Hand-over: visit to an industrial hire firm

They want a tracked firefighting robot with a water cannon, to rent by the week to refineries, tunnel operators and fire brigades, for fires that are too dangerous for crews. Hirers get an hour's training and will drive it into things. Yard mechanics must be able to change worn running parts with hand tools, and to disconnect the power from outside. Expect 200 a year.

**Water**
- 80 L/s of water or premixed foam with 10 bar at the nozzle, from jet to fog. Full flow is for long throws, 30° up or more; lower aims may get less.
- It must not tip itself over on level ground at any aim.
- Two 80 mm fire hoses with snap couplings, from pumps of up to 16 bar. Filled, they drag with 3.6 kN.
- Aim: 80° to either side, and from 10° below level to 80° up.

**Moving**
- Through a 950 mm opening. In the van, with the cannon upright: 1.6 m long, 1.6 m high. At most 600 kg.
- 1.2 m/s, 30° ramps, 90 mm clear under the belly.
- Two hours of hard driving without a power cable. They logged a mean of 2.8 kW on a similar carrier.

**Seeing**
- Views ahead and behind from at least 1.25 m up, with gas readings and sound.

**Surroundings**
- IP67, and radiant heat close to the fire.
- Flammable gas: IEC 60079, zone 1.
- The stop button, or loss of radio, must halt the drives and shut off the water.

**Money:** it sells at about €70,000, so it may cost €38,000 to build.

**Maker:** a special-vehicle builder with its own machining, sheet, welding, paint and assembly shops. Outside suppliers offer castings, forgings, mouldings, extrusions, rubber, gears, hydraulics and electronics.

**Design reasoning**

**1. The water sets the loads**

Ten bar drives water out at √(2 × 10⁶ / 1,000) = 44.7 m/s, so 80 L/s pushes back with 80 × 44.7 = 3.6 kN. The filled hoses pull as hard. I plan for 530 kg, which weighs 5.2 kN. Tipping and grip therefore matter more than motor power.

**2. Throttle the low jet**

The tilt axis lies 588 mm above the floor. A full level jet turns the machine back with 3.6 × 0.588 = 2.1 kN m. The weight acts an estimated 0.25 m ahead of the last road wheels and holds only 1.3 kN m.

A tail leg reaching back to the hose couplings would hold it. But a hirer would have to lower it before each shot, and it would catch on the hoses. The brief accepts less flow at low aim, so a DN80 butterfly valve in the main pipe throttles it. From 30° up the valve is open, and the jet turns the hull with 3,118 × 0.588 − 1,800 × 0.474 = 980 N m. Below that, the nozzle gets 0.38 of the pump's pressure at 15°, 0.28 at level and 0.24 at 15° down, to turn it no harder even at 16 bar. Pan and tilt wait until the valve reports its opening. Its 30 N m actuator springs shut within 3 s when power or signal fails.

**3. One strong hull for the heavy currents**

Two hours at 2.8 kW take 5.6 kWh. A diesel would bring a hot exhaust into gas, so a 48 V, 120 Ah battery (5.76 kWh) supplies the power.

Separate explosion-proof boxes would each need thick walls and wide joints. The tracks leave room for a hull only 490 wide, and the battery alone takes 410. So one welded S355 hull of 12 mm plate holds battery, drivers and track motors. A rib halves the floor's span. At a test pressure of 1 MPa the rear part, 520 × 466 and held at its edges, would still bend to about 0.35 × 466² / 12² = 530 MPa, above S355's 355. So the floor must become thicker or get more ribs.

Two lids, 15.5 thick, lie on 35 mm ground lands. A 1 MPa test lifts the battery lid with 432 × 442 × 1 = 191 kN, or 6.4 kN for each of its thirty M8 screws. Bending of the lid pries them much harder, to an estimated 32 kN, so they are class 12.9, with a proof load of 35.5 kN. That is too close for an estimate: prying and preload must be worked out before the test.

The main fuse comes out through a plugged port in the front wall, which disconnects the battery from outside.

**4. Running gear for careless drivers**

Fixed wheels would put a kerb's whole blow on one axle. Instead, each side has three trailing arms and a front rocker, with coil-over dampers. A wheel station carries 5,200 / 8 = 650 N at rest. An arm's damper shuts at 700 + 109 × 29.4 = 3.9 kN. Arms are 16 mm S355, because skid steering pushes the wheels sideways. Pivots have greased bronze bushes, and wheels have sealed bearings.

The front idler sits on a slider with 15 mm of adjustment either way. Tracks are bought, with steel cord and cores.

**5. Track drives**

Each side has a 3 kW servo motor with a brake and a 24:1 right-angle reducer.
- Torque: 9.55 × 24 × 0.92 = 210 N m rated and 420 peak, under the reducer's 450.
- Speed: 125 rpm at 114.6 mm radius is 1.5 m/s.
- Pull: 210 / 0.1146 = 1.83 kN a side, 3.66 kN in all. A 30° ramp takes 2.6 kN.

Two 6207 bearings in a flanged carrier keep the track's pull off the reducer. At peak the outer one bears 3.7 × 74.5 / 33 = 8.4 kN from the drive's pull alone, against a static rating of about 15 kN. The track's own tension comes on top and is still to be worked out. The lip seal runs on a sleeve that can be replaced.

**6. One swivel for pan and tilt**

A planetary drive with a brake would drop the aim if the brake slipped. A single-start worm with a 4° lead angle locks itself at rest, as tan 4.1° = 0.07 is below the friction of about 0.1 that its efficiency of 0.4 implies. Whether it creeps when the jet shakes it is to be tested. The same housing, 54-tooth wheel and worm serve both axes, which saves a casting pattern and spares.

| Axis | Estimated need | Motor gives |
|---|---|---|
| Pan | 20 N m level, 54 across a 35° slope | 3.2 × 54 × 0.4 = 69 |
| Tilt | 63 N m with water on | 4.7 × 54 × 0.4 = 102 |
| Mast lift | under 250 N, the weight of the whole mast | 500 N |
| Fog sleeve | to be measured | 500 N |

The bearing in each swivel's cap takes the thrust, an estimated 5.6 kN at worst, together with 9.9 kN sideways, against 24 kN static. Two 8 mm dowels carry up to 520 N m into the first elbow. Each worm has a handwheel.

**7. Nozzle, foam and heat**

The water leaves between a 66 mm tube and a 46 mm baffle. It contracts to 1,800 mm², and 1,800 × 44.7 gives 80 L/s. A sleeve that slides 25 mm changes jet to fog. The foam cage and barrel ride on it, and unscrew for a wide fog. A sprayer on the first elbow throws a cooling curtain over the robot.

**8. Eyes, cables and covers**

A fixed mast tall enough for the view would stand in the way of branches and pipes. A 350 mm lift on two guide tubes raises both cameras and the gas detector.

Cables leave through potted sockets in the strip between the lids, so the wiring of deck, cannon and mast unplugs at the hull. Conduits to the cannon have slack for pan and tilt. The head's cable hangs in a loop inside the mast. The deck is 3 mm sheet over the pipework.

**Making, at 200 a year**
- Hull, arms, brackets: laser-cut plate, bent for the hull's tub, then welded. This needs no special dies, and holes that matter are finished in jigs.
- Deck and mast skins: laser-cut DC01, folded where needed, with an inner bend radius equal to the sheet's thickness.
- Shafts, hubs, discs, bearing parts: turned, with mating seats cut in one chucking where possible.
- Swivel housings, elbows, bend, collector, foam cage: sand-cast A356, drafted where the pattern needs it. Both elbows share one casting.
- Head shell: investment cast.
- Pipework: welded 304, 88.9 × 4.
- Top rollers: turned acetal.
- Bought: battery, motors, reducers, dampers, tracks, valves, actuators, bearings, seals, cameras and electronics.

**Assembly**
1. Weld, machine, pressure-test and paint the hull.
2. Fit the power tray, track drives, brackets, top rollers, arms and dampers.
3. Fit sprockets and tracks, then tension the idlers.
4. Fit control tray, battery and lids.
5. Join pipework, deck and pan swivel as one top. Plug the outer cables into the hull while it stands above on four props (in service too), then take them out, lower it and bolt down.
6. Add elbows, tilt swivel, nozzle and barrel.
7. Add mast, head and aerials; connect the outer units, then fit the fuse.

For service, wheels, dampers, sprockets and tracks come off from outside. To open a lid, the top is hoisted off whole, without opening a water joint.

The props are steel, and come in the robot's kit. They have long handles, so that no arm reaches under a top that only the hoist holds. With the top 180 mm up, two of 165 mm go in from the front, between the front monitor posts and the riser's flange, and two of 167 mm from the rear, between the pipe's saddle and clamp. A peg 6 mm long at each end, 10 mm thick on the front props and 4.5 on the rear ones, sits in the bolt holes, and the hoist stays hooked.

**Check against the brief**
- 80 L/s at 10 bar: narrowly missed by estimate, to be tested. The waterway loses about 7 bar, so full flow would take 17 bar at the inlets. The 16 bar allowed give 80 × √(16 / 17) = 78 L/s, and a weaker pump gives less. Wider bores, perhaps with larger swivels, must cut the loss to 5 bar, as 6 leaves nothing for a wrong estimate. The valve takes off any surplus.
- Jet, fog and foam: to be tested.
- No tipping: to be tested. It depends on calibrating the valve's openings and on the control software.
- Hoses: two 80 mm inlets are fitted; 16 bar is to be tested.
- Hose drag: to be tested. Rated pull barely exceeds 3.6 kN, so towing draws on peak torque. It also needs a grip of 3.6 / 5.2 = 0.69, which a wet smooth floor will not give. Buyer to say: may hoses there be filled only after driving? Pulling at the couplings, 355 mm up, the hoses would turn the machine back with 3.6 × 0.355 = 1.28 kN m, and the weight holds only 1.3, so the nose would be close to lifting. So two eyes on the rear wall, 200 mm up, take the pull: 3.6 × 0.2 = 0.72 kN m. A strap from the kit hooks into each eye and grips its hose, which stays slack up to the coupling. The jet adds up to 0.98, so the valve must throttle further, by sums still to do, until the machine has backed up and slackened the hoses.
- Aim: met, 90° one way and 135° the other, 15° down to 90° up.
- Width: met, 840 mm.
- Length and height, cannon upright and head lowered: met, 1,404 and 1,445 mm.
- Mass: met as drawn, 530 kg; to be checked with the changes. The larger battery makes it 550, and zone 1 types, larger swivels, a stiffer floor and hose straps must share the other 50.
- Speed: met, 1.5 m/s.
- 30° ramp: pull suffices; grip of 0.58 is to be tested.
- Belly clearance: met at rest, 103 mm; missed, at about 70 mm, when a blow shuts the dampers, and at the rear while filled hoses pull with full force. Buyer to say: accept this, or raise the hull 20 mm?
- Two hours: met only by a new battery run flat, 5.76 / 2.8 = 2.06 h. An aged one will miss it. It needs 5.6 / 0.8 / 0.9 = 7.8 kWh for age and reserve, and some 20 kg more. Its bay is full, so the cells must be packed 7.8 / 5.76 = 1.35 times as densely; whether such a battery can be had is to be checked.
- View: height met, lenses at 1,421 mm raised, but a cannon aimed steeply up stands in the front camera's picture. The controller blocks driving forward until the driver has lowered it to 30° or less with the head fully up, and otherwise to level or less, since at 30° the barrel's rim stands 1,116 mm up and the lowered lenses only 1,071. Either way the rim then stands at least 16° below level in the picture, and the floor shows from 1.42 / tan 16° = 5 m ahead, or from 1.07 / tan 16° = 3.7 m with the head down. If the cannon sank by itself, a running jet could sweep over people. To leave the van with the cannon upright, the driver stands in plain sight and holds a button that allows a crawl.
- Gas readings and sound: to be tested; the detector in the head has a microphone.
- IP67 and radiant heat: to be tested. Rubber tracks and acetal rollers are the weak points in heat. How warm the closed hull gets from its motors, drivers and the fire must be worked out against the battery's limit.
- Flammable gas: missed as specified. The hull awaits a stiffer floor and certification, and the cannon's motors, lift and cameras are not explosion-protected types. All units outside, with key switch and charging socket, must become zone 1 types, at extra cost, except the water valve's actuator, the stop switch and the terminal box, which are flameproof already.
- Stop and lost radio: to be tested.
- Careless hirers: not shown. At 1.5 m/s the machine carries 0.5 × 530 × 1.5² = 600 J, and a level barrel strikes first, 470 mm ahead of the tracks. What barrel, swivels and idlers can bear must be worked out, and an hour's training tried with hirers.
- Yard repair: met for wheel discs, whole arms, dampers, sprockets and tracks, and for power isolation. Pressed bearings and bushes need a press, and work inside the hull needs a hoist. So spare arms, and spare rollers on their posts, come with theirs fitted.
- Build cost: not costed. Plate without special dies, shared castings, one swivel and bought tracks serve it.

**Unfit for gas, light against its hoses**

The model that follows still lacks zone 1 types, wider bores, a stiffer floor, the larger battery, the kit's props and straps, and the further throttling while hoses pull. Release waits for these, the open sums and tests, the buyer's answers and a costing.

design.py (build123d, millimetres) builds the pieces and their assembly, and ends with product, the parts list, where each made piece names the folder of its shop programs. Its other words: bodies: what moves as one, the first standing still; joins: how the copies of a body hold; joints: a tree, each at 0 in the pose drawn; stops: copies that meet at the end of a range; loops: pins that close a linkage; couples: gears, screws, belts and cables; rolls: how it runs on the floor; springs: their two ends; order: each copy with the way it comes from, and how far; show: about six seconds of the product at work; along: threaded on before the wire is fixed; bends: pressed aside as the other moves; yearly: how many are made in a year; spec: the ratings, loads, sizes and flows of such a product; drives: what moves each axis; tools: tool points with their payload; harnesses: wires and cables with their ends, holds and runs, cut to length. Part 1 of 5:

FILE: design.py
"""Tracked firefighting robot: sealed steel hull, sprung rubber tracks, water and foam monitor, lifting sensor head.

x = 0 on the pan axis, the nose points to -x, and the robot's left side is -y.
Sizes that end in _OUT are measured outward from the centre plane.
"""
import math
from collections import namedtuple

from build123d import *


# ---------------------------------------------------------------- fits and standard parts
EDGE = 0.5  # lead-in chamfer
K6, PRESS, SLIP, RUN = 0.01, 0.05, 0.04, 0.08  # on the shaft: over in a bearing, over in a press fit, under, under
N7 = 0.02  # a bearing's seat is so much under its ring
PITCH = {3: 0.5, 4: 0.7, 5: 0.8, 6: 1, 8: 1.25, 10: 1.5, 12: 1.75, 16: 2}
CAP_HEAD = {3: 5.5, 4: 7, 5: 8.5, 6: 10, 8: 13, 10: 16, 12: 18}
FLATS = {6: 10, 8: 13, 10: 16, 12: 18, 16: 24}
B6002, B6004, B6202, B6207, B6816, B6916 = (15, 32, 9), (20, 42, 12), (15, 35, 11), (35, 72, 17), (80, 100, 10), (80, 110, 16)
THIN_CORD, THIN_SEAT, THIN_GROOVE = 1.5, (2.4, 2), (2, 1.15)  # a thin O-ring: its seat round a spigot (wider by, deep), its groove in a face (wide, deep)
G_HALF, G_EIGHTH = (20.955, 1.814), (9.728, 0.907)  # ISO 228 pipe threads: diameter, pitch
SIDES = (-1, 1)

# ---------------------------------------------------------------- hull
HULL_FRONT, HULL_REAR, HULL_OUT, HULL_BOTTOM = -400, 590, 245, 103
HULL_CHIN, TUB_T, TUB_R, WALL_T = 44, 12, 20, 12
FRAME_Z, FRAME_T, FRAME_LAND, LID_T = 268.5, 19.5, 35, 15.5  # ground from 20 and 16 mm plate; the land is the lids' flame path
FLOOR_Z, LID_Z = HULL_BOTTOM + TUB_T, FRAME_Z + FRAME_T
LID_TOP, WALL_IN = LID_Z + LID_T, HULL_OUT - WALL_T
LIDS = ((HULL_FRONT, 80), (130, HULL_REAR))  # battery lid and motor lid
LID_SCREW_IN, SEAL_IN, SEAL_CORD, SEAL_GROOVE, SEAL_CORNER = 12, 24, 3.5, (5, 2.7), 20
LID_SCREW_ALONG, LID_SCREW_OUT = (45, 100, 160), (30, 90, 160)  # from a lid's middle; closest where an explosion inside lifts it most
RIB_X, RIB_T, RIB_H, RIB_SNIPE = 48, 10, 110, 10  # behind the battery and under its cables
LID_EYE_OUT = 120  # blind M8 threads for two eyebolts
PORT_X, PORT_H = 105, 15  # the sockets of the outside cables stand in the strip between the lids
PORTS = [(PORT_X, -216 + 31 * k) for k in range(5)] + [(PORT_X, 95 + 35 * k) for k in range(4)]
COAX_PORTS = [(PORT_X, s * 60) for s in SIDES]
RAIL_T, RAIL_X, RAIL_Z, RAIL_TAB_Z = 15, (-345, 420), (165, 227), 274
RAIL_OUT = HULL_OUT + RAIL_T
SOCKET_Y, SOCKET_Z, SOCKET_THREAD = 50, 240, 24  # key switch and charging socket in the rear wall
BOSS_D, BOSS_H = 20, 12
TOW_Z, HOSE_EYE_OUT, HOSE_EYE_Z = 215, 150, 200  # one eye in front; two behind take the hoses' pull, low down
FUSE_Y, FUSE_Z, FUSE_HOLE, FUSE_THREAD, FUSE_DEPTH = -117, 226, 50, (40, 2), 60  # the main fuse comes out through the front wall
FUSE_PORT_D, FUSE_PORT_L, FUSE_PORT_THREAD, FUSE_PLUG_L = 78, 40, (63, 1.5), 16

# ---------------------------------------------------------------- running gear
TRACK_OUT, TRACK_W, BAND_T, TREAD_H, CORD_DEPTH = 345, 150, 14, 8, 9.6
TRACK_PITCHES, HORN_H, HORN_W, BAR_H, BAR_W, TOOTH_HOLE = 43, 20, 40, 12, 16, 35  # rubber track 150 x 60 x 43
ROAD_D, IDLER_D, ROLLER_D = 104, 128, 72
ROAD_Z = ROAD_D / 2 + BAND_T + TREAD_H
STATION_PITCH, ARM_RUN, ARM_DROP, ARM_W, ARM_T = 205, 118, 120, 38, 12
SWING_T = 16  # 2.1 kN sideways on one wheel bends a swing arm to 210 MPa
ROAD_XS = [-66 + k * STATION_PITCH for k in range(3)]
ARM_PIVOTS = [(x - ARM_RUN, ROAD_Z + ARM_DROP) for x in ROAD_XS]
ROCKER_PIVOT, FRONT_WHEEL, IDLER = (-261, 162), (-347, ROAD_Z), (-432, 247)
SLIDER_ANGLE, SLIDER_L, SLIDER_W, SLIDER_T, SLIDER_BOLTS = -50, 133, 40, 10, (78, 106)  # the track's tensioner; a ring spanner clears the idler
SLACKEN, TAKE_UP, JACK_H, JACK_L = 15, 15, 8, 60  # the idler's travel either way; the loop changes by 1.5 times as much
LUG_AT, JACK_ASIDE = SLIDER_L + SLACKEN + 8, 6  # the lock nut stands past the rocker's edge, and a deep socket reaches it over the headless screw
ROLLERS = ((-4, 333), (234, 333))
PIVOT_D, BUSH_D, BUSH_FLANGE, STUB_SPIGOT = 30, 36, 2, 30
PIVOT_BOSS_D, PIVOT_BOSS_Z, PIVOT_SEAT, PIVOT_CAP_PCD = 72, (-20, 28), 15, 56
PIVOT_COLLAR, PIVOT_SEAL_Z, PIVOT_SKIRT_Z = 44, -26, -30  # the boss runs over an O-ring in the stub's collar
GREASE_ANGLE, GREASE_Z, ROCKER_CAP_TURN = 225, -2.5, 45
PIVOT_END = PIVOT_SEAT + BUSH_FLANGE + 0.2
WHEEL_BOSS_D, WHEEL_BOSS_W = 54, 44
BOSS_LIP, DISC_GROOVE = (46, 5), (45, 55, 4)  # the boss's lip (bore, height) runs in the disc's greased groove as a labyrinth
DISC_Z, DISC_NUT, DISC_FACE, WHEEL_CAP_D, WHEEL_CAP_PCD, CAP_T = (24, 54), 33, 51, 62, 48, 3
ROLLER_SEATS, ROLLER_CAP_D, ROLLER_CAP_PCD = (-53, 33), 54, 43
ROLLER_GRIP, ROLLER_CLIP = 0.09, (14.3, 19, 1)  # the bearings' interference in acetal; a circlip's groove, outside and thickness
ROLLER_NOSE, ROLLER_COLLAR, ROLLER_GAP = (44, -66), 32, 0.4  # the roller's nose runs round the pin's greased collar
# Both its shut springs stress the front bracket's foot and beam to 95 MPa, so it bears a blow of three times their force.
FOOT_T, FOOT_W, FOOT_Z = 20, 48, (166, 294)
FOOT_XS = [x - 37 for x in ROAD_XS]
FOOT_HOLES = [(x, z) for x in (-12, 12) for z in (178, 214, 238)]  # the top pair lies behind the damper's seat
POST_T, POST_W, POST_Z, POST_HOLES, POST_BOLT_Z = 12, 46, 230, [(0, 241), (0, 263)], 252
BEAM, EYE_Z, EYE_R, EYE_HOLE = 30, 268, 12, 8.2
ARM_EYE, ROCKER_EYE, SEAT_REACH, SEAT_NOSE = (ARM_RUN - 6, 61 - ARM_DROP), (-314, 210), 41, -82
DAMPERS = [((FOOT_XS[0] + SEAT_NOSE, EYE_Z), ROCKER_EYE)] + [
    ((f + SEAT_REACH, EYE_Z), (x + ARM_EYE[0], z + ARM_EYE[1])) for f, (x, z) in zip(FOOT_XS, ARM_PIVOTS)]
FORK_W, DAMPER_ENDS, SPRING_WIRE = 25, (24, 28), 8  # the cylinder's floor and the buffer's shoulder, each from its eye
Damper = namedtuple("Damper", "body seats collar_d collar_t spring_d coils")  # the spring's seats are measured from the upper and the lower eye
ARM_DAMPER = Damper(body=69, seats=(20, 17), collar_d=42, collar_t=3, spring_d=46, coils=7)  # its spring reaches down to the clevis to take the whole stroke
ROCKER_DAMPER = Damper(body=93, seats=DAMPER_ENDS, collar_d=40, collar_t=4, spring_d=40, coils=6)
SEAT_NOTCHES = {SEAT_NOSE: (18, 30), SEAT_REACH: (22, 32)}  # from each eye to the slope under its seat plate, which clears the spring
BUMP_D, BUMP_L, BUMP_SHUT, BUMP_COLLAR = 20, 12, 7, 13  # the buffer on each damper's rod: free, and squeezed down to the rod's collar

# ---------------------------------------------------------------- track drives
SPROCKET, SPROCKET_TEETH, SPROCKET_ROOT, SPROCKET_TIP, SPROCKET_T = (502, 191), 12, 93, 116, 12
WINDOW_R, HUB_D, HUB_PCD, HUB_FLANGE_T, HUB_SINK, HUB_END_OUT = 70, 56, 80, 14, 9, 376
HUB_CAP_D, HUB_CAP_T, HUB_RING = 54, 5, 45  # cap, O-ring and bonded washer shut the keyway
SHAFT_END_D, SHAFT_IN_OUT, DRIVE_KEY, DRIVE_KEY_DEPTH, DRIVE_KEYS_OUT = 32, 150, (10, 8, 50), 5, (185, 344)  # DIN 6885
DRIVE_BEARINGS_OUT, CARRIER_END_OUT, COVER_T, COVER_SINK, LIP_SEAL = (262, 295), 312, 11, 6, (50, 68, 8)
HUB_FLANGE_D, HUB_NECK, SEAL_SLEEVE_L = 104, 45, 12
COVER_D, COVER_PILOT, COVER_FIT, COVER_RIM, COVER_PLAY = 110, 4, 0.16, 10, 0.5  # the cover is centred on the carrier, and its rim reaches over the hub's flange
CARRIER_SPIGOT, CARRIER_FLANGE_T, CARRIER_PCD, CARRIER_D, COVER_PCD = 80, 14, 120, 102, 89
CARRIER_FLANGE_D, CARRIER_GROOVE, BONDED_SEAL = 150, (136, 144), (10.7, 16, 1.5)  # the O-ring lies outside the screws
REDUCER, REDUCER_W, REDUCER_NECK, REDUCER_RATIO, MOTOR_OUT = 140, 140, 98, 24, 163
REDUCER_PILOT = (75, 5)  # the bearing carrier reaches through the wall and centres the reducer
MOTOR, MOTOR_L, BRAKE_L, ENCODER_L, MOTOR_PCD, MOTOR_FLANGE_T = 130, 150, 40, 28, 145, 12

# ---------------------------------------------------------------- deck
SHEET, SHEET_R = 3, 3
DECK_Z, DECK_FRONT, DECK_REAR, SKIRT_Z = 405, -282, 430, 284
SKIRT_GAP = 1.5  # the skirts drop freely over the lids, and a shim fills the gap at each screw
DECK_UNDER, DECK_IN = DECK_Z - SHEET, HULL_OUT + SKIRT_GAP
NOSE_X, NOSE_Z, NOSE_OUT, CHEEK_Z = -425, 369, 80, 327
HOOD_OUT, WEB_LAP = 172, 8  # the lamps' hoods stand out of the sloping corners; the upright webs reach under the plates that butt on them
TAIL_X, TAIL_Z = 552, (372, 341)
HUMP_OUT, HUMP_Z = 68, 414
SKIRT_XS, SKIRT_SCREW_Z = (-335, -215, -75, 58, 180, 272, 395), LID_Z + LID_T / 2
LAMP_OUT, LAMP_Z, LAMP_THREAD = 130, 333, 36
DECK_GLANDS = ((-2, -165), (32, -165), (-10, 165))
DOUBLER_T, DOUBLER_W, GUSSET_X, GUSSET_T = 12, 28, 295, 6  # the gussets take the mast's sway to the skirts' screws
STOP_BUTTON, STOP_LEAD_Z = (588, -195), 321
AERIAL_X, AERIAL_OUT, AERIAL_Z, AERIAL_H, AERIAL_BASE_H, AERIAL_STUD = 476, 215, 372, 613, 60, 9

# ---------------------------------------------------------------- pipework
PIPE_D, PIPE_WALL, PIPE_Z = 88.9, 4, 355  # DN80
INLET_X, INLET_FLANGE, INLET_T = 556, (126, 100), 12
INLET_HOLES = [(y, z) for y in (-50, 50) for z in (-37, 37)]
CLAMP_X, CLAMP_OUT, CLAMP_W, CLAMP_EAR, CLAMP_GAP = 495, 54, 124, 21, 2
FORK_X, FORK_ANGLE, BRANCH_L, BRANCH_D, BRANCH_BORE = 585, 40, 100, 88, 74
NIPPLE_SPIGOT, NIPPLE_COLLAR, HOSE_THREAD, HOSE_BORE, VALVE_L, COUPLING_L = (78, 8), 17, 80, 68, 100, 144
RISER_Z, RISER_T, SOCKET_DEPTH, BASE_D, BASE_T, BASE_H = 400, 12, 6, 185, 9, 13
RISER_SOCKET, RISER_RELIEF = 8, (128, 5)  # the flange clears the mitre's seam, and is welded from inside after it
DRAIN_AT, DRAIN_BOSS = 55, 50  # the drain valve, under the collector's right branch
BASE_PCD, BASE_ANGLES, BASE_SINK = 160, (72, 135, 225, 288), 8  # the bolts come out past pan motor and handwheel
RISER_ANGLES = (45, 160, 200, 315)  # four screws keep the monitor's joint shut while the top is lifted off
HANGER_ANGLES, HANGER_R, HANGER_W, HANGER_T, HANGER_SCREW_R = (104, 256), (70, 126), 28, 8, 112  # the deck hangs on the pipework meanwhile
WATER_X, WATER_L, WATER_BORE, WATER_BODY = 215, 110, 76, (70, 116, 92)  # the water valve
WATER_PAD, WATER_PAD_T, WATER_PCD, WATER_STEM, WATER_SQUARE = 88, 8, 70, 14, 11  # ISO 5211 F07
WATER_DRIVE = (135, 115, 88)

# ---------------------------------------------------------------- monitor
WATERWAY, ELBOW_D, ELBOW_LEG, ELBOW_BOSS, ELBOW_PAD, PAD_AT = 70, 84, 62, 48, 48, (4, 4)
FLANGE_D, FLANGE_T, FLANGE_PCD, FLANGE_ANGLES = 116, 9, 104, (60, 120, 180, 240, 300)
PILOT_D, PILOT_H, RING_SEAT, RING_CORD = 80, 3.5, (87, 2), 2.5
DOWEL_D, DOWEL_PCD = 8, 102  # two dowels take the jet's 520 N m into the riser elbow, at 100 MPa of shear
HOUSING_D, HOUSING_H, HOUSING_TURN, CHAMBER_D, SWIVEL_CAP_T, SWIVEL_CAP_PCD = 140, 82, 15, 117, 8, 128
# The full jet puts 9.9 kN and 5.6 kN of thrust on the 6916 in the cap (static rating 24 kN), and 6.3 kN on the 6816 below (12.5 kN).
SWIVEL_BEARINGS, SWIVEL_H, SWIVEL_SEAL_Z, SWIVEL_CLIP_D, SWIVEL_CLIP_T = (18, 66), 101, 8.7, 76.5, 2.5
CAP_BORE, CAP_SEAL_Z = 87, 86.5  # O-rings here and on cap, motor and sensor, and the worm's lip seal, keep the spray out of the greased gear chamber
CLIP_ROOM, SEAL_LEAD, SEAT_LEAD = (94, 14), 2, 1  # under the lower bearing; the 30 degree lead-ins of seal bore and bearing seat
LINER_D, LINER_RIM = 86, (91, 4)  # the water seal's stainless liner; the mating flange traps its rim
WEEP_D, WEEP_ANGLE = 3, 225  # what passes the water seal runs out here, short of the bearing
SWIVEL_KEY, SWIVEL_KEY_Z, SWIVEL_KEY_DEPTH, KEYWAY_R = (6, 6, 36), 47, 3, B6816[0] / 2 + 3.2  # DIN 6885
MODULE, WHEEL_TEETH, WHEEL_FACE, WORM_D, WORM_L, WORM_CONE, BACKLASH, PRESSURE_ANGLE = 2, 54, 16, 28, 38, 6, 0.25, 20
WORM_X, WORM_Z, HOB_D = (MODULE * WHEEL_TEETH + WORM_D) / 2, 38, WORM_D + 2.5 * MODULE
WORM_LEAD, LEAD_ANGLE = math.pi * MODULE, math.degrees(math.atan(MODULE / WORM_D))
WORM_BEARINGS, WORM_ENDS, WORM_STUB, WORM_FLAT, TANG = (-37, 40), (-52, 60), 10, 4, (5, 7)
TANG_SLOT = 5.2  # the motor's tang floats in it, so it passes torque and no side load
WORM_SEAL = (22, 4)  # outside, width; before it goes in, a tube through its bore backs the rear bearing's inner ring while the worm is pressed home
BARREL_ENDS, GEARMOTOR_PAD, GEARMOTOR_HOLES, GEARMOTOR_L = (-42, 55), 50, 36, 130
TILT_GEAR_H = 42  # the tilt motor's bevel gear case, behind the nozzle
SENSOR_X, SENSOR_Z, SENSOR_T, SENSOR_D, SENSOR_GAP = -72, 58, 22, 12, 1.5
SENSOR_HOLES = [(s * 15, SENSOR_Z) for s in SIDES]
WHEEL_D, WHEEL_HUB_D, WHEEL_NOSE, GRUB_Y = MODULE * (WHEEL_TEETH + 3), 94, 89, -47.5
LOBE_D, LOBE_Z, STOP_ANGLE, STOP_PAD, STOP_L, STOP_DOG, OVERRUN = 111, (53, 63), 90, 75, 25, (8.5, 6), 0.3  # the swivels' hard stops
DRAFT = 1.5
PAN_Z = RISER_Z + RISER_T + BASE_H
TILT_X, TILT_Z, BEND_LEG = -130, PAN_Z + SWIVEL_H + ELBOW_LEG, 115
ELEVATION, TILT_WORM_ANGLE = 58.5, 45
PAN_RANGE, TILT_RANGE = [-135, 90], [-15 - ELEVATION, 90 - ELEVATION]
SPINDLE_TURNS = (270, 360 - ELEVATION - TILT_WORM_ANGLE)
SPRAY_VALVE_H, SPRAYER_H, SPRAY_GAP, SPRAYER_D = 62, 104, 2, 58
SPRAY_TEETH, SPRAY_NOTCH = 12, (6, 3, 22)  # width, depth, and the radius at which it starts

# ---------------------------------------------------------------- nozzle and foam barrel, from the tilt axis along the jet
NOZZLE_END, NOZZLE_COLLAR, NOZZLE_FLAT, TUBE_THREAD = 212, (112, 132), 50, 76
SPIDER_U, SPIDER_T, SPIDER_D, SPOKE = 164, 16, 73.6, 5  # its spokes hold the baffle's 3 kN at 100 MPa
TUBE_D, TUBE_BORE, TUBE_FOOT, TUBE_END, TUBE_SEALS = 80, 66, 202, 390, (206.5, 372)
BAFFLE_U, BAFFLE_D, BAFFLE_CONE = 396, 46, 5  # past the sharp edges of tube and baffle the jet contracts to 1,800 mm2: 80 L/s at 1 MPa
SLEEVE_U, SLEEVE_STROKE, SLEEVE_THREAD, LINK_U, LINK_FLAT = (275, 436), 25, 120, 322, 49
LOCK_RING_U, CAGE_D, CAGE_FLANGE, CAGE_SPIGOT, CAGE_WALL = (376, 399), (144, 205), (245, 548, 570), 24, 7
CAGE_WINDOW = ((448, 68), (528, 94))  # place and width, at its foot and its head
FOAM_D, FOAM_T, FOAM_END, RIM_D, RIM_U = 208, 1.5, 850, 230, (835, 857)
ACTUATOR_N, ACTUATOR_TURN = 96, 23  # turned aside, so that it passes the sprayer at full elevation
ACTUATOR_HOLES, ACTUATOR_FOOT_T, RAM_FLAT, RAM_SEAT = [(s * 18, u) for u in (148, 166) for s in SIDES], 6, 16, 11
# The camera stands to the left, its lenses 170 and 185 from the jet's axis, and looks past the foam cage's flange of 122.5.
CAMERA_U, CAMERA_N, CAMERA_OUT, LENS_OUT, LENS_PITCH = (150, 230), (-118, -58), (128, 178), 153, 30
CHEEK_N, CHEEK_WEB = (-120, 20), -54  # its lower edge is cut back to clear the mast's foot at -15 degrees
CHEEK_HOLES = [(s * 12, u) for u in (170, 190) for s in SIDES]  # set apart, to leave a wall over the waterway
CAMERA_HOLES = [(-84, 164), (-108, 164), (-96, 214), (-108, 214)]
BOX_H, BOX_HOLES = 32, [(PAD_AT[0] + k, PAD_AT[1] - k) for k in (-5, 5)]

# ---------------------------------------------------------------- mast and head
MAST_X, MAST_OUT, MAST_TOP, MAST_KNEE, MAST_BROW = (346, 465), 55, 985, 852, 323
MAST_PLATE, MAST_FOOT_T, MAST_FOOT_X, MAST_FOOT_OUT, MAST_COVER_T = 6, 10, (284, 468), 82, 4
MAST_Z, MAST_UNDER = DECK_Z + MAST_FOOT_T, MAST_TOP - MAST_PLATE
MAST_BOLTS = [(x, s * 70) for s in SIDES for x in (320, 412)]
COVER_GAP, COVER_SCREW_X, COVER_SCREW_ZS = 0.5, 452, [542 + k * 131 for k in range(4)]
GUIDES, GUIDE_D, GUIDE_THREAD, GUIDE_Z, GUIDE_BLOCK_H, GUIDE_PLAY = ((378, 10), (436, 10)), 25, 24, 545, 70, 0.3
GUIDE_SCREWS = [(407, 0), (407, 22), (357, 10)]
LIFT, LIFT_STROKE, MAST_CABLE, SOUNDER_X, SOUNDER_OUT = (407, -30), 350, (410, 34), 315, 50
SOUNDER_Y, SOUNDER_H, SOUNDER_PLUG, SOUNDER_GROMMET, GROMMET = 5, 16, (322, 46), (13, 16), (24, 29)
HEAD_X, HEAD_L, HEAD_OUT, HEAD_FACE_OUT, HEAD_Z, HEAD_FLOOR_T, HEAD_H, HEAD_WALL = 370, 190, 90, 40, 1015, 8, 97, 4
HEAD_SCREWS = [(0, -79), (0, 79), (-85, -34), (-85, 34), (85, -34), (85, 34)]
LENS_Z, LENS_THREAD, HEAD_PANEL, DETECTOR, DETECTOR_SIZE = 48, 36, (84, 62, 1), (-30, 0), (40, 84, 26)
GAS_INLETS, GAS_FILTER = [(DETECTOR[0] + x, y) for x in (-8, 8) for y in (-24, 0, 24)], (9, 6)
BUFFER, BUFFER_SIZE = (338, -30), (25, 20)

# ---------------------------------------------------------------- electrics
TRAY_Z, TRAY_T = FLOOR_Z + BOSS_H, 5
TRAY_TOP = TRAY_Z + TRAY_T
BATTERY_X, BATTERY_OUT, BATTERY_H = (-340, 40), 205, 170
BATTERY_FEET = [(x, s * (BATTERY_OUT - 16)) for x in (BATTERY_X[0] + 16, BATTERY_X[1] - 16) for s in SIDES]
BATTERY_WELL, WELL_OUT, WELL_Z, BATTERY_STUD_X = -10, 150, 250, 20  # its studs and sockets lie in a well under the lid, open to a spanner from above
BATTERY_GRIPS = [(sum(BATTERY_X) / 2, s * 150) for s in SIDES]
POWER_FEET, POWER_RESTS = [(174, -165), (174, 165)], [(80, -120), (80, 120)]
CONTROL_FEET = [(205, -80), (205, 80), (540, -22), (540, 22)]
BOARD_AT, BOARD, BOARD_T, STANDOFF_H = (280, 0), (160, 130), 1.6, 10
BOARD_HOLES = [(x, y) for x in (-75, 0, 75) for y in (-60, 60)]
# Bought units on the trays: middle, length, width and height, and the axis along which their two feet stand out.
# The contactor's studs stand clear of the frame, under the motor lid.
UNITS = {"Contactor": ((162, 0), (56, 56, 60), "y"), "Converter": ((105, 130), (74, 74, 32), "y"),
         "Left driver": ((460, -66), (140, 44, 90), "x"), "Right driver": ((460, 66), (140, 44, 90), "x"),
         "Radio": ((425, 0), (80, 60, 28), "x"), "Fan": ((508, 0), (20, 60, 60), "x")}
EAR, EAR_T, TERMINAL_H, TIE_MOUNT_H = 16, 3, 3, 5
TRAY_TIES, LID_TIES = [(305, -80), (305, 80)], [(-40, -205), (-240, -150), (300, -215), (440, -190), (310, -85), (330, 195)]
FRAME_TIES = [(PORT_X, y) for y in (-36, -12, 12, 36)]
LOOM_BAR, LOOM_POSTS, LOOM_POST_H = (16, 154), [(282, s * 71) for s in SIDES], 50
BAR_TIES, TIE_SLOT, TIE_SLOT_PITCH = [*[s * 32 for s in SIDES], 4], (7, 3), 10
CONDUIT_D, LOOM_D, HEAD_CABLE_D, CLIP_T, CLIP_ANGLE, BEND_CLIP_ANGLES = 18, 6.4, 5.4, 1, 150, (150, 90)
# The control board's sockets, J1 onward: JST family and nets. Only the two drivers' plugs are alike.
SOCKETS = {"supply": ("VH", ["+24V", "+24V", "GND", "GND"]),
           "pan": ("XH", ["PAN_A", "PAN_B", "SENSOR_5V", "GND", "PAN_HA", "PAN_HB", "PAN_HOME"]),
           "turret": ("XH", ["TILT_A", "TILT_B", "SENSOR_5V", "GND", "TILT_HA", "TILT_HB", "TILT_HOME", "FRONT_24V", "VALVE", "PRESSURE"]),
           "nozzle": ("XH", ["SLEEVE_A", "SLEEVE_B", "SENSOR_5V", "GND", "SLEEVE_AT", "FRONT_24V", "GND", "VIDEO_AIM"]),
           "head": ("PH", ["MAST_24V", "GND", "GAS_A", "GAS_B", "VIDEO_FRONT", "GND", "VIDEO_REAR", "GND", "AUDIO", "GND"]),
           "lift": ("VH", ["LIFT_A", "LIFT_B"]), "lamps": ("XH", ["FRONT_24V", "LAMPS"]), "sounder": ("PH", ["MAST_24V", "SOUNDER"]),
           "stop": ("XH", ["STOP_24V", "RUN", None]), "contactor": ("EH", ["RUN", "COIL"]), "battery": ("PH", ["GND", "CANH", "CANL"]),
           **{f"{side} driver": ("XH", ["RUN", "GND", "CANH", "CANL", "PRECHARGE", None]) for side in ("left", "right")},
           "radio": ("PH", ["RADIO_24V", "GND", "TX", "RX", "VIDEO", "AUDIO"]), "fan": ("EH", ["RADIO_24V", "FAN", None]), "key": ("VH", ["KEYED", None, None]),
           "water": ("XH", ["WATER_24V", "GND", "WATER_A", "WATER_B"])}


# ================================================================ sketches and features that many pieces share
UP, DOWN = (Align.CENTER, Align.CENTER, Align.MIN), (Align.CENTER, Align.CENTER, Align.MAX)
CUT = Mode.SUBTRACT
X, Y, Z = Vector(1, 0, 0), Vector(0, 1, 0), Vector(0, 0, 1)


def polar(radius, angle):
    return radius * math.cos(math.radians(angle)), radius * math.sin(math.radians(angle))


def ring_of(pcd, count, start=0):
    return [polar(pcd / 2, start + 360 * k / count) for k in range(count)]


def facing(origin, z, x=None):
    return Location(Plane(origin, x_dir=x, z_dir=z))


def on_level(points, z, down=False):
    return [Pos(x, y, z) * Rot(180 * down, 0, 0) for x, y in points]


def outline(*corners):
    """A polygon; a corner with a third number is rounded to that radius."""
    turn = sum(a[0] * b[1] - b[0] * a[1] for a, b in zip(corners, corners[1:] + corners[:1]))
    with BuildSketch() as sketch:
        Polygon(*[c[:2] for c in corners][::1 if turn > 0 else -1], align=None)
        for x, y, radius in (c for c in corners if len(c) == 3):
            fillet(sketch.vertices().sort_by_distance((x, y, 0))[0], radius)
    return sketch.sketch


def panel(x0, x1, y0, y1, radius):
    return outline((x0, y0, radius), (x1, y0, radius), (x1, y1, radius), (x0, y1, radius))


def folded(line, t=SHEET, radius=SHEET_R):
    """The section of a bent sheet that lies to the left of a line of points."""
    points = [Vector(p) for p in line]
    normals = [Z.cross(b - a).normalized() for a, b in zip(points, points[1:])]
    right, left = [line[0]], [tuple(points[0] + normals[0] * t)[:2]]
    for p, a, b in zip(points[1:], normals, normals[1:]):
        q, leftward = p + (a + b) * (t / (1 + a.dot(b))), a.cross(b).Z > 0
        right.append((p.X, p.Y, radius + t * leftward))
        left.append((q.X, q.Y, radius + t * (not leftward)))
    return outline(*right, line[-1], tuple(points[-1] + normals[-1] * t)[:2], *left[::-1])


def turned(start, outside, bore=(), edge=EDGE):
    """Half the section of a round piece along z. A step is (diameter, where it ends); a cone has two diameters.
    Square corners that face an end of the piece get the lead-in chamfer."""
    def flank(steps, sign):
        points, z = [], start
        for d, end in steps:
            first, last = d if isinstance(d, tuple) else (d, d)
            points += [p for p in ((first / 2, z), (last / 2, end)) if p not in points[-1:]]
            z = end
        path = []
        for k, (r, z) in enumerate(points):
            corner = [(r, z)]
            for way, before in ((1, points[:k]), (-1, points[:k:-1])):
                free = all(sign * (r - p[0]) > 1.5 * edge for p in before) and (not before or before[-1][1] == z)
                if edge and r and free and 0 <= k + way < len(points) and points[k + way][0] == r and abs(points[k + way][1] - z) > 2 * edge:
                    corner = [(r - sign * edge, z), (r, z + way * edge)][::way]
            path += corner
        return path
    inner = flank(bore or [(0, outside[-1][1])], -1)
    return Plane.XZ * outline(*flank(outside, 1), *inner[::-1])


def block(x0, x1, y0, y1, z0, z1, mode=Mode.ADD):
    with Locations(((x0 + x1) / 2, (y0 + y1) / 2, (z0 + z1) / 2)):
        Box(abs(x1 - x0), abs(y1 - y0), abs(z1 - z0), mode=mode)


def rod(d, a, b, mode=Mode.ADD):
    with Locations(facing(a, Vector(b) - Vector(a))):
        Cylinder(d / 2, math.dist(tuple(a), tuple(b)), align=UP, mode=mode)


def drilled(places, d, depth):
    """Holes that run down the z of each place; a through thread is one at its major diameter."""
    with Locations(*places):
        Cylinder(d / 2, depth, align=DOWN, mode=CUT)


def tapped(places, d, depth):
    """Blind threads, with the core hole two pitches deeper and the drill's point."""
    core, floor = round(d - PITCH[d], 1) / 2, depth + 2 * PITCH[d]
    section = outline((0, 0), (d / 2, 0), (d / 2, -depth), (core, -depth), (core, -floor), (0, -floor - 0.6 * core))
    with BuildPart() as hole:
        revolve(Plane.XZ * section, Axis.Z)
    with Locations(*places):
        add(hole.part, mode=CUT)


def key_seat(key, floor, z):
    with BuildSketch(Plane.YZ.offset(floor)) as slot:
        with Locations((0, z)):
            SlotOverall(key[2], key[0], rotation=90)
    extrude(slot.sketch, key[1], mode=CUT)


def flange_socket(place):
    """The female half of a waterway joint: the pilot's bore and the O-ring's seat."""
    drilled([place], PILOT_D, PILOT_H + EDGE)
    drilled([place], *RING_SEAT)


FLANGE_HOLES = [polar(FLANGE_PCD / 2, a) for a in FLANGE_ANGLES]
BASE_HOLES, RISER_HOLES = ([polar(BASE_PCD / 2, a) for a in angles] for angles in (BASE_ANGLES, RISER_ANGLES))
INNER_HOLE, DOWEL_HOLES = Pos(FLANGE_PCD / 2, 0), ring_of(DOWEL_PCD, 2, 90)

BOX_INLET = Pos(10, -40, 14) * Rot(60, 0, 0) * Pos(0, 0, 22)
# Where the bought units take their wires: the kind, its place (z out of the face, x along the pins or the lug), and its size
TERMINALS = {
    "Battery": {**{name: ("ring M8", facing((BATTERY_STUD_X, y, WELL_Z), Z, X), 8) for name, y in (("plus", -117), ("left minus", -36), ("right minus", 12))},
                "aux": ("XT30", facing((BATTERY_WELL, 40, WELL_Z + 9), X, Y), (13, 8)), "charge": ("XT60", facing((BATTERY_WELL, 62, WELL_Z + 9), X, Y), (18, 11)),
                "data": ("JST PH 3", facing((BATTERY_WELL, -12, WELL_Z + 9), X, Y), (10, 7))},
    "Contactor": {"in": ("ring M8", facing((14, -14, 60), Z, -X), 8), "out": ("ring M8", facing((14, 14, 60), Z, X), 8), "coil": ("lead", facing((14, -28, 48), -Y, X), 7)},
    "Converter": {"in": ("ferrule", facing((-18, -18, 32), Z, X), (14, 9)), "out": ("ferrule", facing((18, -18, 32), Z, Y), (24, 9))},
    "Servo driver": {"supply": ("ferrule", facing((-70, 0, 78), -X, Y), (34, 18)), "motor": ("ferrule", facing((-30, 0, 90), Z, X), (40, 16)),
                     "data": ("JST XH 6", facing((-70, 0, 54), -X, Y), (19, 8)), "brake": ("JST XH 2", facing((-70, 0, 38), -X, Y), (9, 8)),
                     "encoder": ("JST XH 8", facing((-70, 0, 22), -X, Y), (24, 8))},
    "Radio": {"data": ("JST PH 6", facing((-30, 0, 28), Z, Y), (17, 8)), "left": ("SMA", facing((5, -22, 28), Z, X), 7), "right": ("SMA", facing((5, 22, 28), Z, X), 7)},
    "Fan": {"lead": ("lead", facing((-10, 24, 6), -X, Y), 4)},
    "Key switch": {"block": ("ferrule", facing((0, 0, -30), -Z, X), (14, 8))},
    "Motor stator": {"lead": ("lead", facing((MOTOR / 2 + 9, 22, 52), Y, Z), (36, 12)), "other lead": ("lead", facing((MOTOR / 2 + 9, -22, 52), -Y, Z), (36, 12))},
    "Motor brake": {"lead": ("lead", facing((0, 56, MOTOR_L + 20), Y, Z), 8), "other lead": ("lead", facing((0, -56, MOTOR_L + 20), -Y, Z), 8)},
    "Motor encoder": {"lead": ("lead", facing((0, 32, MOTOR_L + BRAKE_L + 16), Y, Z), 11), "other lead": ("lead", facing((0, -32, MOTOR_L + BRAKE_L + 16), -Y, Z), 11)},
    "Hull socket": {"plug": ("M17", facing((0, 0, PORT_H), Z, X), 17), "lead": ("lead", facing((0, 0, -FRAME_T), -Z, X), 10)},
    "Coax socket": {"plug": ("SMA", facing((0, 0, PORT_H), Z, X), 7), "lead": ("SMA", facing((0, 0, -FRAME_T), -Z, Y), 7)},
    "Gear motor": {"lead": ("M12 8", facing((19, 0, GEARMOTOR_L - 10), X, Y), 12)},
    "Tilt motor": {"lead": ("M12 8", facing((19, 10 - GEARMOTOR_L, TILT_GEAR_H / 2), X, Y), 12)},
    "Valve actuator": {"lead": ("lead", facing((45, -WATER_PAD - WATER_DRIVE[1], 20), -Y, X), 11)},
    "Home sensor": {"lead": ("M8 3", facing((-22, 18, SENSOR_T / 2), -X, Y), 8)},
    "Valve coil": {"lead": ("M8 3", facing((92, -13.5, 2), -Z, X), 8)},
    "Pressure gauge": {"lead": ("lead", facing((25, 4, 28), X, Y), 6)},
    "Terminal box": {"in": ("M12 8", BOX_INLET, 16), "camera": ("mould", facing((44, -14, 22), X, Y), 11), "sleeve": ("mould", facing((44, 26, 20), X, Y), 11)},
    "Aiming camera": {"plug": ("M8 4", facing((-100, -CAMERA_OUT[0] - 12, CAMERA_U[0]), -Z, Y), 11)},
    "Sleeve actuator": {"lead": ("M8 5", facing((76, 14, 112), Y, Z), 9), "sensor": ("lead", facing((76, -14, 100), -Y, Z), 11)},
    "Sleeve ram": {"sensor": ("lead", facing((0, -19, 308), -Y, Z), 11)},
    "Headlamp": {"in": ("M8 3", facing((8, 0, -22), -Z, X), 10), "on": ("M8 3", facing((-8, 0, -22), -Z, X), 10)},
    "Head camera": {"plug": ("JST PH 4", facing((0, 0, -22), -Z, X), (12, 7))},
    "Gas detector": {"plug": ("JST XH 6", facing((DETECTOR_SIZE[0] / 2, 10, 14), X, Y), (19, 8))},
    "Lift actuator": {"lead": ("M8 3", facing((0, 14, 32), Y, X), 9)},
    "Sounder": {"lead": ("M8 3", facing((*SOUNDER_PLUG, 0), -Z, X), 8)},
    "Stop housing": {"lead": ("screw", facing((-16, 0, STOP_LEAD_Z - LID_TOP), -X, Y), 11)},
    "Aerial base": {"plug": ("SMA", facing((0, 0, -22), -Z, Y), 7)}}
TERMINALS["Charging socket"] = TERMINALS["Key switch"]


def terminals(unit):
    """A unit's studs, sockets and lead bushes."""
    for kind, place, size in TERMINALS[unit].values():
        height = 16 if "ring" in kind else TERMINAL_H
        with Locations(place * Pos(0, 0, height)):
            if isinstance(size, tuple):
                Box(*size, height + 2, align=DOWN)
            else:
                Cylinder(size / 2, height + 2, align=DOWN)


# ================================================================ hull
HULL_LINE = [(HULL_FRONT, FRAME_Z), (HULL_FRONT, HULL_BOTTOM + HULL_CHIN), (HULL_FRONT + HULL_CHIN, HULL_BOTTOM), (HULL_REAR, HULL_BOTTOM), (HULL_REAR, FRAME_Z)]
WALL_SOCKETS = [facing((HULL_REAR, s * SOCKET_Y, SOCKET_Z), X, Y) for s in SIDES]
FUSE_PORT, FUSE_SEAT = (facing((x, FUSE_Y, FUSE_Z), -X, Y) for x in (HULL_FRONT, BATTERY_X[0]))


def lid_screws(x0, x1):
    x0, x1, y = x0 + LID_SCREW_IN, x1 - LID_SCREW_IN, HULL_OUT - LID_SCREW_IN
    middle = (x0 + x1) / 2
    along = sorted([x0, middle, x1, *[middle + s * u for s in SIDES for u in LID_SCREW_ALONG]])
    across = sorted(s * v for s in SIDES for v in LID_SCREW_OUT)  # none on the centre line, under the main pipe
    return [(x, s * y) for s in SIDES for x in along] + [(x, v) for x in (x0, x1) for v in across]


def lid_line(lid, inset, radius):
    return panel(lid[0] + inset, lid[1] - inset, inset - HULL_OUT, HULL_OUT - inset, radius)


def skirt_screws(out, lid=(HULL_FRONT, HULL_REAR)):
    return [facing((x, s * out, SKIRT_SCREW_Z), Y * s) for s in SIDES for x in SKIRT_XS if lid[0] < x < lid[1]]


def lid_eyes(lid):
    return on_level([(sum(lid) / 2, s * LID_EYE_OUT) for s in SIDES], LID_TOP)


def make_hull_tub():
    with BuildPart() as tub:
        extrude(Plane.XZ * folded(HULL_LINE, TUB_T, TUB_R), WALL_IN, both=True)
        drilled(WALL_SOCKETS, SOCKET_THREAD, TUB_T)
        drilled([FUSE_PORT], FUSE_HOLE, TUB_T)
    return tub.part


def make_hull_side():
    with BuildPart() as side:
        with BuildSketch():
            add(outline(HULL_LINE[0], *[(*p, TUB_R + TUB_T) for p in HULL_LINE[1:-1]], HULL_LINE[-1]))
            with Locations(SPROCKET):
                Circle(CARRIER_SPIGOT / 2, mode=CUT)
                with Locations(*ring_of(CARRIER_PCD, 6)):
                    Circle(11 / 2, mode=CUT)
        extrude(amount=WALL_T / 2, both=True)
    return side.part


def make_floor_rib():
    """Halves the floor's span against an explosion inside. Its lower corners clear the floor's seams"""
    half = [(WALL_IN - RIB_SNIPE, 0), (WALL_IN, RIB_SNIPE), (WALL_IN, RIB_H)]
    with BuildPart() as rib:
        extrude(outline(*half, *[(-y, z) for y, z in half[::-1]]), RIB_T)
    return rib.part


def make_hull_frame():
    half, depth = SEAL_GROOVE[0] / 2, SEAL_GROOVE[1]
    with BuildPart() as frame:
        extrude(lid_line((HULL_FRONT, HULL_REAR), 0, 2), -FRAME_T)
        for lid in LIDS:
            extrude(lid_line(lid, FRAME_LAND, 10), -FRAME_T, mode=CUT)
            with BuildSketch():
                add(lid_line(lid, SEAL_IN - half, SEAL_CORNER + half))
                add(lid_line(lid, SEAL_IN + half, SEAL_CORNER - half), mode=CUT)
            extrude(amount=-depth, mode=CUT)
            tapped(on_level(lid_screws(*lid), 0), 8, 12)
        drilled(PORTS + COAX_PORTS, 16, FRAME_T)
    return frame.part


def make_battery_lid():
    with BuildPart() as lid:
        extrude(Plane.XY.offset(LID_Z) * lid_line(LIDS[0], 0, 5), LID_T)
        drilled(on_level(lid_screws(*LIDS[0]), LID_TOP), 9, LID_T)
        tapped(skirt_screws(HULL_OUT, LIDS[0]), 5, 11)
        tapped(lid_eyes(LIDS[0]), 8, 8)
    return lid.part


def make_motor_lid():
    with BuildPart() as lid:
        with BuildSketch(Plane.XY.offset(LID_Z)):
            add(lid_line(LIDS[1], 0, 5))
            with Locations(STOP_BUTTON):
                Circle(17)
        extrude(amount=LID_T)
        drilled(on_level(lid_screws(*LIDS[1]), LID_TOP), 9, LID_T)
        drilled(on_level([STOP_BUTTON], LID_TOP), 12, LID_T)
        tapped(skirt_screws(HULL_OUT, LIDS[1]), 5, 11)
        tapped(lid_eyes(LIDS[1]), 8, 8)
    return lid.part


def make_lid_seal(lid):
    slack = (SEAL_GROOVE[0] - SEAL_CORD) / 2
    path = lid_line(lid, SEAL_IN + slack, SEAL_CORNER - slack).wire()
    with BuildPart() as seal:
        with BuildSketch(Plane(path @ 0, z_dir=path % 0)):
            Circle(SEAL_CORD / 2)
        sweep(path=path)
    return seal.part


def make_side_rail():
    (x0, x1), (z0, z1), lobe, tab = RAIL_X, RAIL_Z, 38, RAIL_TAB_Z
    x, z = ROCKER_PIVOT
    backs = sorted([(r, POST_W / 2) for r, _ in ROLLERS] + [(f, FOOT_W / 2) for f in FOOT_XS], reverse=True)
    tabs = [c for r, half in backs for c in ((r + half, z1, 8), (r + half, tab, 4), (r - half, tab, 4), (r - half, z1, 8))]
    with BuildPart() as rail:
        with BuildSketch():
            add(outline((x0, z0, 4), (x - lobe, z0, 8), (x - lobe, z - lobe, 12), (x + lobe, z - lobe, 12), (x + lobe, z0, 8), (x1, z0, 4), (x1, z1, 4), *tabs, (x0, z1, 4)))
            with Locations(ROCKER_PIVOT, *ARM_PIVOTS):
                Circle(STUB_SPIGOT / 2, mode=CUT)
            with Locations(*[(f + u, v) for f in FOOT_XS for u, v in FOOT_HOLES]):
                Circle(10 / 2, mode=CUT)
            with Locations(*[(r + u, v) for r, _ in ROLLERS for u, v in POST_HOLES]):
                Circle(8 / 2, mode=CUT)
        extrude(amount=RAIL_T / 2, both=True)
    return rail.part


def make_stub_axle():
    shoulder, collar, groove = PIVOT_BOSS_Z[0] - BUSH_FLANGE - 0.1, PIVOT_COLLAR - 0.4, 1.7
    with BuildPart() as stub:
        revolve(turned(HULL_OUT + 1 - TRACK_OUT, [(STUB_SPIGOT - 0.3, RAIL_OUT - TRACK_OUT), (collar, PIVOT_SEAL_Z - groove), (PIVOT_COLLAR - 4, PIVOT_SEAL_Z + groove),
                                                  (collar, shoulder), (PIVOT_D - RUN, PIVOT_END)]), Axis.Z)
        tapped([(0, 0, PIVOT_END)], 10, 20)
    return stub.part


def make_weld_boss():
    with BuildPart() as boss:
        revolve(turned(0, [(BOSS_D, BOSS_H)]), Axis.Z)
        Hole(6 / 2)
    return boss.part


def make_fuse_port():
    """Its plug's thread is the flame path"""
    thread, root = FUSE_PORT_THREAD[0], FUSE_PORT_L - FUSE_PLUG_L
    with BuildPart() as port:
        revolve(turned(-3, [(FUSE_HOLE - 0.4, 0), (FUSE_PORT_D, FUSE_PORT_L)],
                       [(FUSE_THREAD[0] + 5, 4), (thread - 3, root - 4), (thread + 1, root), (thread, FUSE_PORT_L)]), Axis.Z)
    return port.part


def make_fuse_plug():
    with BuildPart() as plug:
        with BuildSketch():
            RegularPolygon(70 / 2, 6, major_radius=False)
        extrude(amount=8)
        Cylinder(FUSE_PORT_THREAD[0] / 2, FUSE_PLUG_L, align=DOWN)
    return plug.part


def make_tow_eye():
    with BuildPart() as eye:
        with BuildSketch():
            add(outline((0, -40), (0, 40), (-56, 24, 22), (-56, -24, 22)))
            with Locations((-30, 0)):
                Circle(13, mode=CUT)
        extrude(amount=RAIL_T / 2, both=True)
    return eye.part


# ================================================================ suspension
def from_rocker(point):
    return point[0] - ROCKER_PIVOT[0], point[1] - ROCKER_PIVOT[1]


def on_slider(along, aside=0):
    """A point of the rocker, from the idler's axle."""
    return tuple((Pos(from_rocker(IDLER)) * Rot(0, 0, SLIDER_ANGLE) * Pos(along, aside)).position)[:2]


def make_swing_arm():
    wheel, (x, z) = (ARM_RUN, -ARM_DROP), ARM_EYE
    with BuildPart() as arm:
        with BuildSketch():
            SlotCenterPoint((ARM_RUN / 2, -ARM_DROP / 2), wheel, ARM_W)
            SlotCenterPoint((x, (z - ARM_DROP) / 2), ARM_EYE, 2 * EYE_R)
            Circle(PIVOT_BOSS_D / 2, mode=CUT)
            with Locations(wheel):
                Circle(WHEEL_BOSS_D / 2, mode=CUT)
            with Locations(ARM_EYE):
                Circle(EYE_HOLE / 2, mode=CUT)
        extrude(amount=SWING_T / 2, both=True)
    return arm.part


def make_rocker():
    x, z = from_rocker(ROCKER_EYE)
    lower, upper = (on_slider(WHEEL_BOSS_D / 2 + SLACKEN + 1, s * (SLIDER_W / 2 + 1)) for s in SIDES)
    with BuildPart() as rocker:
        with BuildSketch():
            add(outline((*lower, 3), (-122, -37, 40), (-104, -88), (-68, -88), (-60, -36, 20), (0, -30), (0, 30), (-40, 36), (-100, 36, 30), (*upper, 3)))
            SlotCenterPoint((x, z - EYE_R), (x, z), 2 * EYE_R)
            Circle(PIVOT_BOSS_D / 2, mode=CUT)
            with Locations(from_rocker(FRONT_WHEEL)):
                Circle(WHEEL_BOSS_D / 2, mode=CUT)
            with Locations(*map(on_slider, SLIDER_BOLTS)):
                Circle(10 / 2, mode=CUT)
            with Locations((x, z)):
                Circle(EYE_HOLE / 2, mode=CUT)
        extrude(amount=ARM_T / 2, both=True)
    return rocker.part

def make_idler_slider():
    """Carries the idler. A jack screw pushes it out until the track is taut, and two bolts clamp it to the rocker"""
    first, last = SLIDER_BOLTS[0] - SLACKEN, SLIDER_BOLTS[1] + TAKE_UP
    with BuildPart() as slider:
        with BuildSketch():
            add(panel(0, SLIDER_L, -SLIDER_W / 2, SLIDER_W / 2, 4))
            Circle(WHEEL_BOSS_D / 2, mode=CUT)
            SlotCenterPoint(((first + last) / 2, 0), (last, 0), 10.5, mode=CUT)
        extrude(amount=SLIDER_T / 2, both=True)
    return slider.part


def make_jack_lug():
    with BuildPart() as lug:
        Box(2 * JACK_H, 30, RAIL_T, align=UP)
        Hole(8 / 2)
    return lug.part


GREASE_SEAT = facing((*polar(PIVOT_BOSS_D / 2, GREASE_ANGLE), GREASE_Z), polar(1, GREASE_ANGLE))


def make_pivot_boss(stock=0):
    """Grease enters between the two bushes"""
    inner, outer = PIVOT_BOSS_Z
    with BuildPart() as boss:
        revolve(turned(PIVOT_SKIRT_Z, [(PIVOT_BOSS_D, outer)],
                       [((PIVOT_COLLAR + 1.4, PIVOT_COLLAR), PIVOT_SKIRT_Z + 2), (PIVOT_COLLAR, inner), (BUSH_D - stock, PIVOT_SEAT), (PIVOT_COLLAR, outer)]), Axis.Z)
        tapped(on_level(ring_of(PIVOT_CAP_PCD, 4), outer), 5, 9)
        drilled([GREASE_SEAT], 6, PIVOT_BOSS_D / 2)
    return boss.part


def make_pivot_bush():
    """Its bore is turned over size by as much as the press fit closes it"""
    with BuildPart() as bush:
        revolve(turned(-16, [(BUSH_D + PRESS, 0), (42, BUSH_FLANGE)], [(PIVOT_D + PRESS, BUSH_FLANGE)]), Axis.Z)
    return bush.part


def make_grease_nipple():
    with BuildPart() as nipple:
        with BuildSketch():
            RegularPolygon(7 / 2, 6, major_radius=False)
        extrude(amount=3)
        Cylinder(6 / 2, 6, align=DOWN)
        drilled([(0, 0, 3)], 4, 1.5)
    return nipple.part


def round_plate(d, holes, hole_d, t=CAP_T):
    with BuildPart() as plate:
        Cylinder(d / 2, t, align=UP)
        drilled(on_level(holes, t), hole_d, t)
    return plate.part


def make_hub_cap():
    return round_plate(HUB_CAP_D, [(0, 0)], 10.5, HUB_CAP_T)


def make_end_washer():
    return round_plate(41, [(0, 0)], 11)


def make_pivot_cap():
    return round_plate(PIVOT_BOSS_D, ring_of(PIVOT_CAP_PCD, 4), 5.5)


def make_wheel_cap():
    return round_plate(WHEEL_CAP_D, ring_of(WHEEL_CAP_PCD, 4), 5.5)


def make_roller_cap():
    return round_plate(ROLLER_CAP_D, ring_of(ROLLER_CAP_PCD, 4), 4.5)


def make_wheel_boss(stock=0):
    half, (_, seat, width), (mouth, lip) = WHEEL_BOSS_W / 2, B6004, BOSS_LIP
    with BuildPart() as boss:
        revolve(turned(-half - lip, [(WHEEL_BOSS_D, half + lip)],
                       [(mouth, -half), (seat - N7 - stock, width - half), (36, half - width), (seat - N7 - stock, half), (mouth, half + lip)]), Axis.Z)
    return boss.part


def make_wheel_axle():
    bore, _, width = B6004
    half, end, neck = WHEEL_BOSS_W / 2, DISC_FACE - 1, DISC_NUT - 4
    with BuildPart() as axle:
        revolve(turned(-end, [(16, -DISC_NUT), (13.5, -neck), (bore - SLIP, -half), (bore + K6, width - half), (25, half - width),
                              (bore + K6, half), (bore - SLIP, neck), (13.5, DISC_NUT), (16, end)]), Axis.Z)
    return axle.part


def disc_blank(d):
    (inner, outer), bevel, rim = DISC_Z, 3, 8
    with BuildPart() as disc:
        revolve(turned(WHEEL_BOSS_W / 2, [(26, inner), ((d - 2 * bevel, d), inner + bevel), (d, outer - bevel), ((d, d - 2 * bevel), outer)],
                       [(B6004[0], DISC_NUT), (36, DISC_FACE), ((d - 2 * rim - 2 * bevel, d - 2 * rim), outer)]), Axis.Z)
    return disc.part


def wheel_disc(d):
    with BuildPart() as disc:
        add(disc_blank(d))
        with Locations((0, 0, DISC_Z[0])):
            add(make_ring(*DISC_GROOVE), mode=CUT)
        tapped(on_level(ring_of(WHEEL_CAP_PCD, 4), DISC_FACE), 5, 9)
    return disc.part


def make_road_disc():
    return wheel_disc(ROAD_D)


def make_idler_disc():
    return wheel_disc(IDLER_D)


def make_top_roller():
    (inner, outer), (_, seat, width), waist = DISC_Z, B6002, ROLLER_D - 2 * HORN_H - 2
    with BuildPart() as roller:
        revolve(turned(ROLLER_NOSE[1], [(ROLLER_NOSE[0], -outer), (ROLLER_D, -inner), (waist, inner), (ROLLER_D, outer)],
                       [(ROLLER_COLLAR + 2 * ROLLER_GAP, -outer), (seat - ROLLER_GRIP, ROLLER_SEATS[0] + width), (24, ROLLER_SEATS[0] + width + 2),
                        (17, ROLLER_SEATS[1] - 2), (24, ROLLER_SEATS[1]), (seat - ROLLER_GRIP, outer)]), Axis.Z)
        tapped(on_level(ring_of(ROLLER_CAP_PCD, 4), outer), 4, 11)
    return roller.part


def make_roller_pin():
    bore, _, width = B6002
    root, end = RAIL_OUT - TRACK_OUT, ROLLER_SEATS[1] + width
    collar = [(ROLLER_COLLAR, ROLLER_NOSE[1] + 4), (ROLLER_COLLAR - 3, ROLLER_NOSE[1] + 7), (ROLLER_COLLAR, ROLLER_SEATS[0] - 3)]
    with BuildPart() as pin:
        revolve(turned(root + 2, [(19.7, root + POST_T), *collar, (20, ROLLER_SEATS[0]), (bore + K6, end),
                                  (ROLLER_CLIP[0], end + ROLLER_CLIP[2] + 0.1), (bore - 0.2, end + 5)]), Axis.Z)
    return pin.part


def make_roller_post():
    half, top = POST_W / 2, ROLLERS[0][1]
    with BuildPart() as post:
        with BuildSketch():
            add(outline((-half, POST_Z, 4), (half, POST_Z, 4), (half, top), (-half, top)))
            with Locations((0, top)):
                Circle(half)
                Circle(20 / 2, mode=CUT)
            with Locations(*POST_HOLES):
                Circle(9 / 2, mode=CUT)
        extrude(amount=POST_T / 2, both=True)
        rod(6.6, (-half, POST_BOLT_Z, 0), (half, POST_BOLT_Z, 0), CUT)
    return post.part


def make_seat_foot():
    with BuildPart() as foot:
        extrude(panel(-FOOT_W / 2, FOOT_W / 2, *FOOT_Z, 4), FOOT_T / 2, both=True)
        drilled(on_level(FOOT_HOLES, FOOT_T / 2), 10.5, FOOT_T)
    return foot.part


def make_seat_beam():
    with BuildPart() as beam:
        Box(BEAM, BEAM, TRACK_OUT - ARM_T / 2 - RAIL_OUT - FOOT_T, align=UP)
    return beam.part


def damper_seat(eyes):
    half = 22
    with BuildPart() as seat:
        with BuildSketch():
            add(outline((-half, -half, 2), (0, -half), (0, half), (-half, half, 2)))
            for x in eyes:
                way = math.copysign(1, x)
                shoulder, (start, end) = way * max(abs(x) - 30, BEAM / 2 + 2), SEAT_NOTCHES[x]
                add(outline((0, -half), (x - way * end, -half), (x - way * start, -EYE_R), (x, -EYE_R), (x, EYE_R), (shoulder, half), (0, half)))
                with Locations((x, 0)):
                    Circle(EYE_R)
                    Circle(EYE_HOLE / 2, mode=CUT)
        extrude(amount=ARM_T / 2, both=True)
    return seat.part


def make_double_seat():
    return damper_seat([SEAT_NOSE, SEAT_REACH])


def make_single_seat():
    return damper_seat([SEAT_REACH])


def damper_fork(plate, seat):
    """The clevis at either end of a damper: the eye at the origin, the damper along +z."""
    half, throat = 9, EYE_R + 3
    with BuildPart() as fork:
        rod(2 * half, (0, -FORK_W / 2, 0), (0, FORK_W / 2, 0))
        block(-half, half, -FORK_W / 2, FORK_W / 2, 0, min(throat + 6, seat))
        block(-half, half, -plate / 2 - 0.2, plate / 2 + 0.2, -half, throat, CUT)
        rod(8.1, (0, -FORK_W, 0), (0, FORK_W, 0), CUT)
    return fork.part


def spring_collar(damper, end):
    """The collar that a spring stands on, and the spigot that centres a wide one."""
    seat = damper.seats[end]
    return [(damper.collar_d, seat)] + [(damper.spring_d - 2 * SPRING_WIRE - 1, DAMPER_ENDS[end])] * (seat < DAMPER_ENDS[end])


def make_damper_body(damper):
    seat = damper.seats[0]
    with BuildPart() as body:
        add(damper_fork(ARM_T, seat))
        revolve(turned(seat - damper.collar_t, [*spring_collar(damper, 0), (20, damper.body)]), Axis.Z)
        rod(8.1, (0, 0, DAMPER_ENDS[0]), (0, 0, damper.body), CUT)
    return body.part


def make_damper_rod(damper, plate):
    seat, shoulder = damper.seats[1], DAMPER_ENDS[1]
    with BuildPart() as piston:
        add(damper_fork(plate, seat))
        rod(17, (0, 0, 20), (0, 0, shoulder))
        revolve(turned(seat - damper.collar_t, [*spring_collar(damper, 1), (BUMP_COLLAR, shoulder + BUMP_SHUT), (8, shoulder + 50)]), Axis.Z)
    return piston.part


def make_damper_spring(damper, eyes):
    length = math.dist(*eyes) - sum(damper.seats) - SPRING_WIRE
    path = Edge.make_helix(length / damper.coils, length, (damper.spring_d - SPRING_WIRE) / 2, center=(0, 0, SPRING_WIRE / 2))
    with BuildPart() as spring:
        with BuildSketch(Plane(path @ 0, z_dir=path % 0)):
            Circle(SPRING_WIRE / 2)
        sweep(path=path, is_frenet=True)
    return spring.part


# ================================================================ track and drive
TRACK_WHEELS = [(SPROCKET, SPROCKET_ROOT + BAR_H), (ROLLERS[1], ROLLER_D / 2), (ROLLERS[0], ROLLER_D / 2), (IDLER, IDLER_D / 2),
                (FRONT_WHEEL, ROAD_D / 2), ((ROAD_XS[-1], ROAD_Z), ROAD_D / 2)]
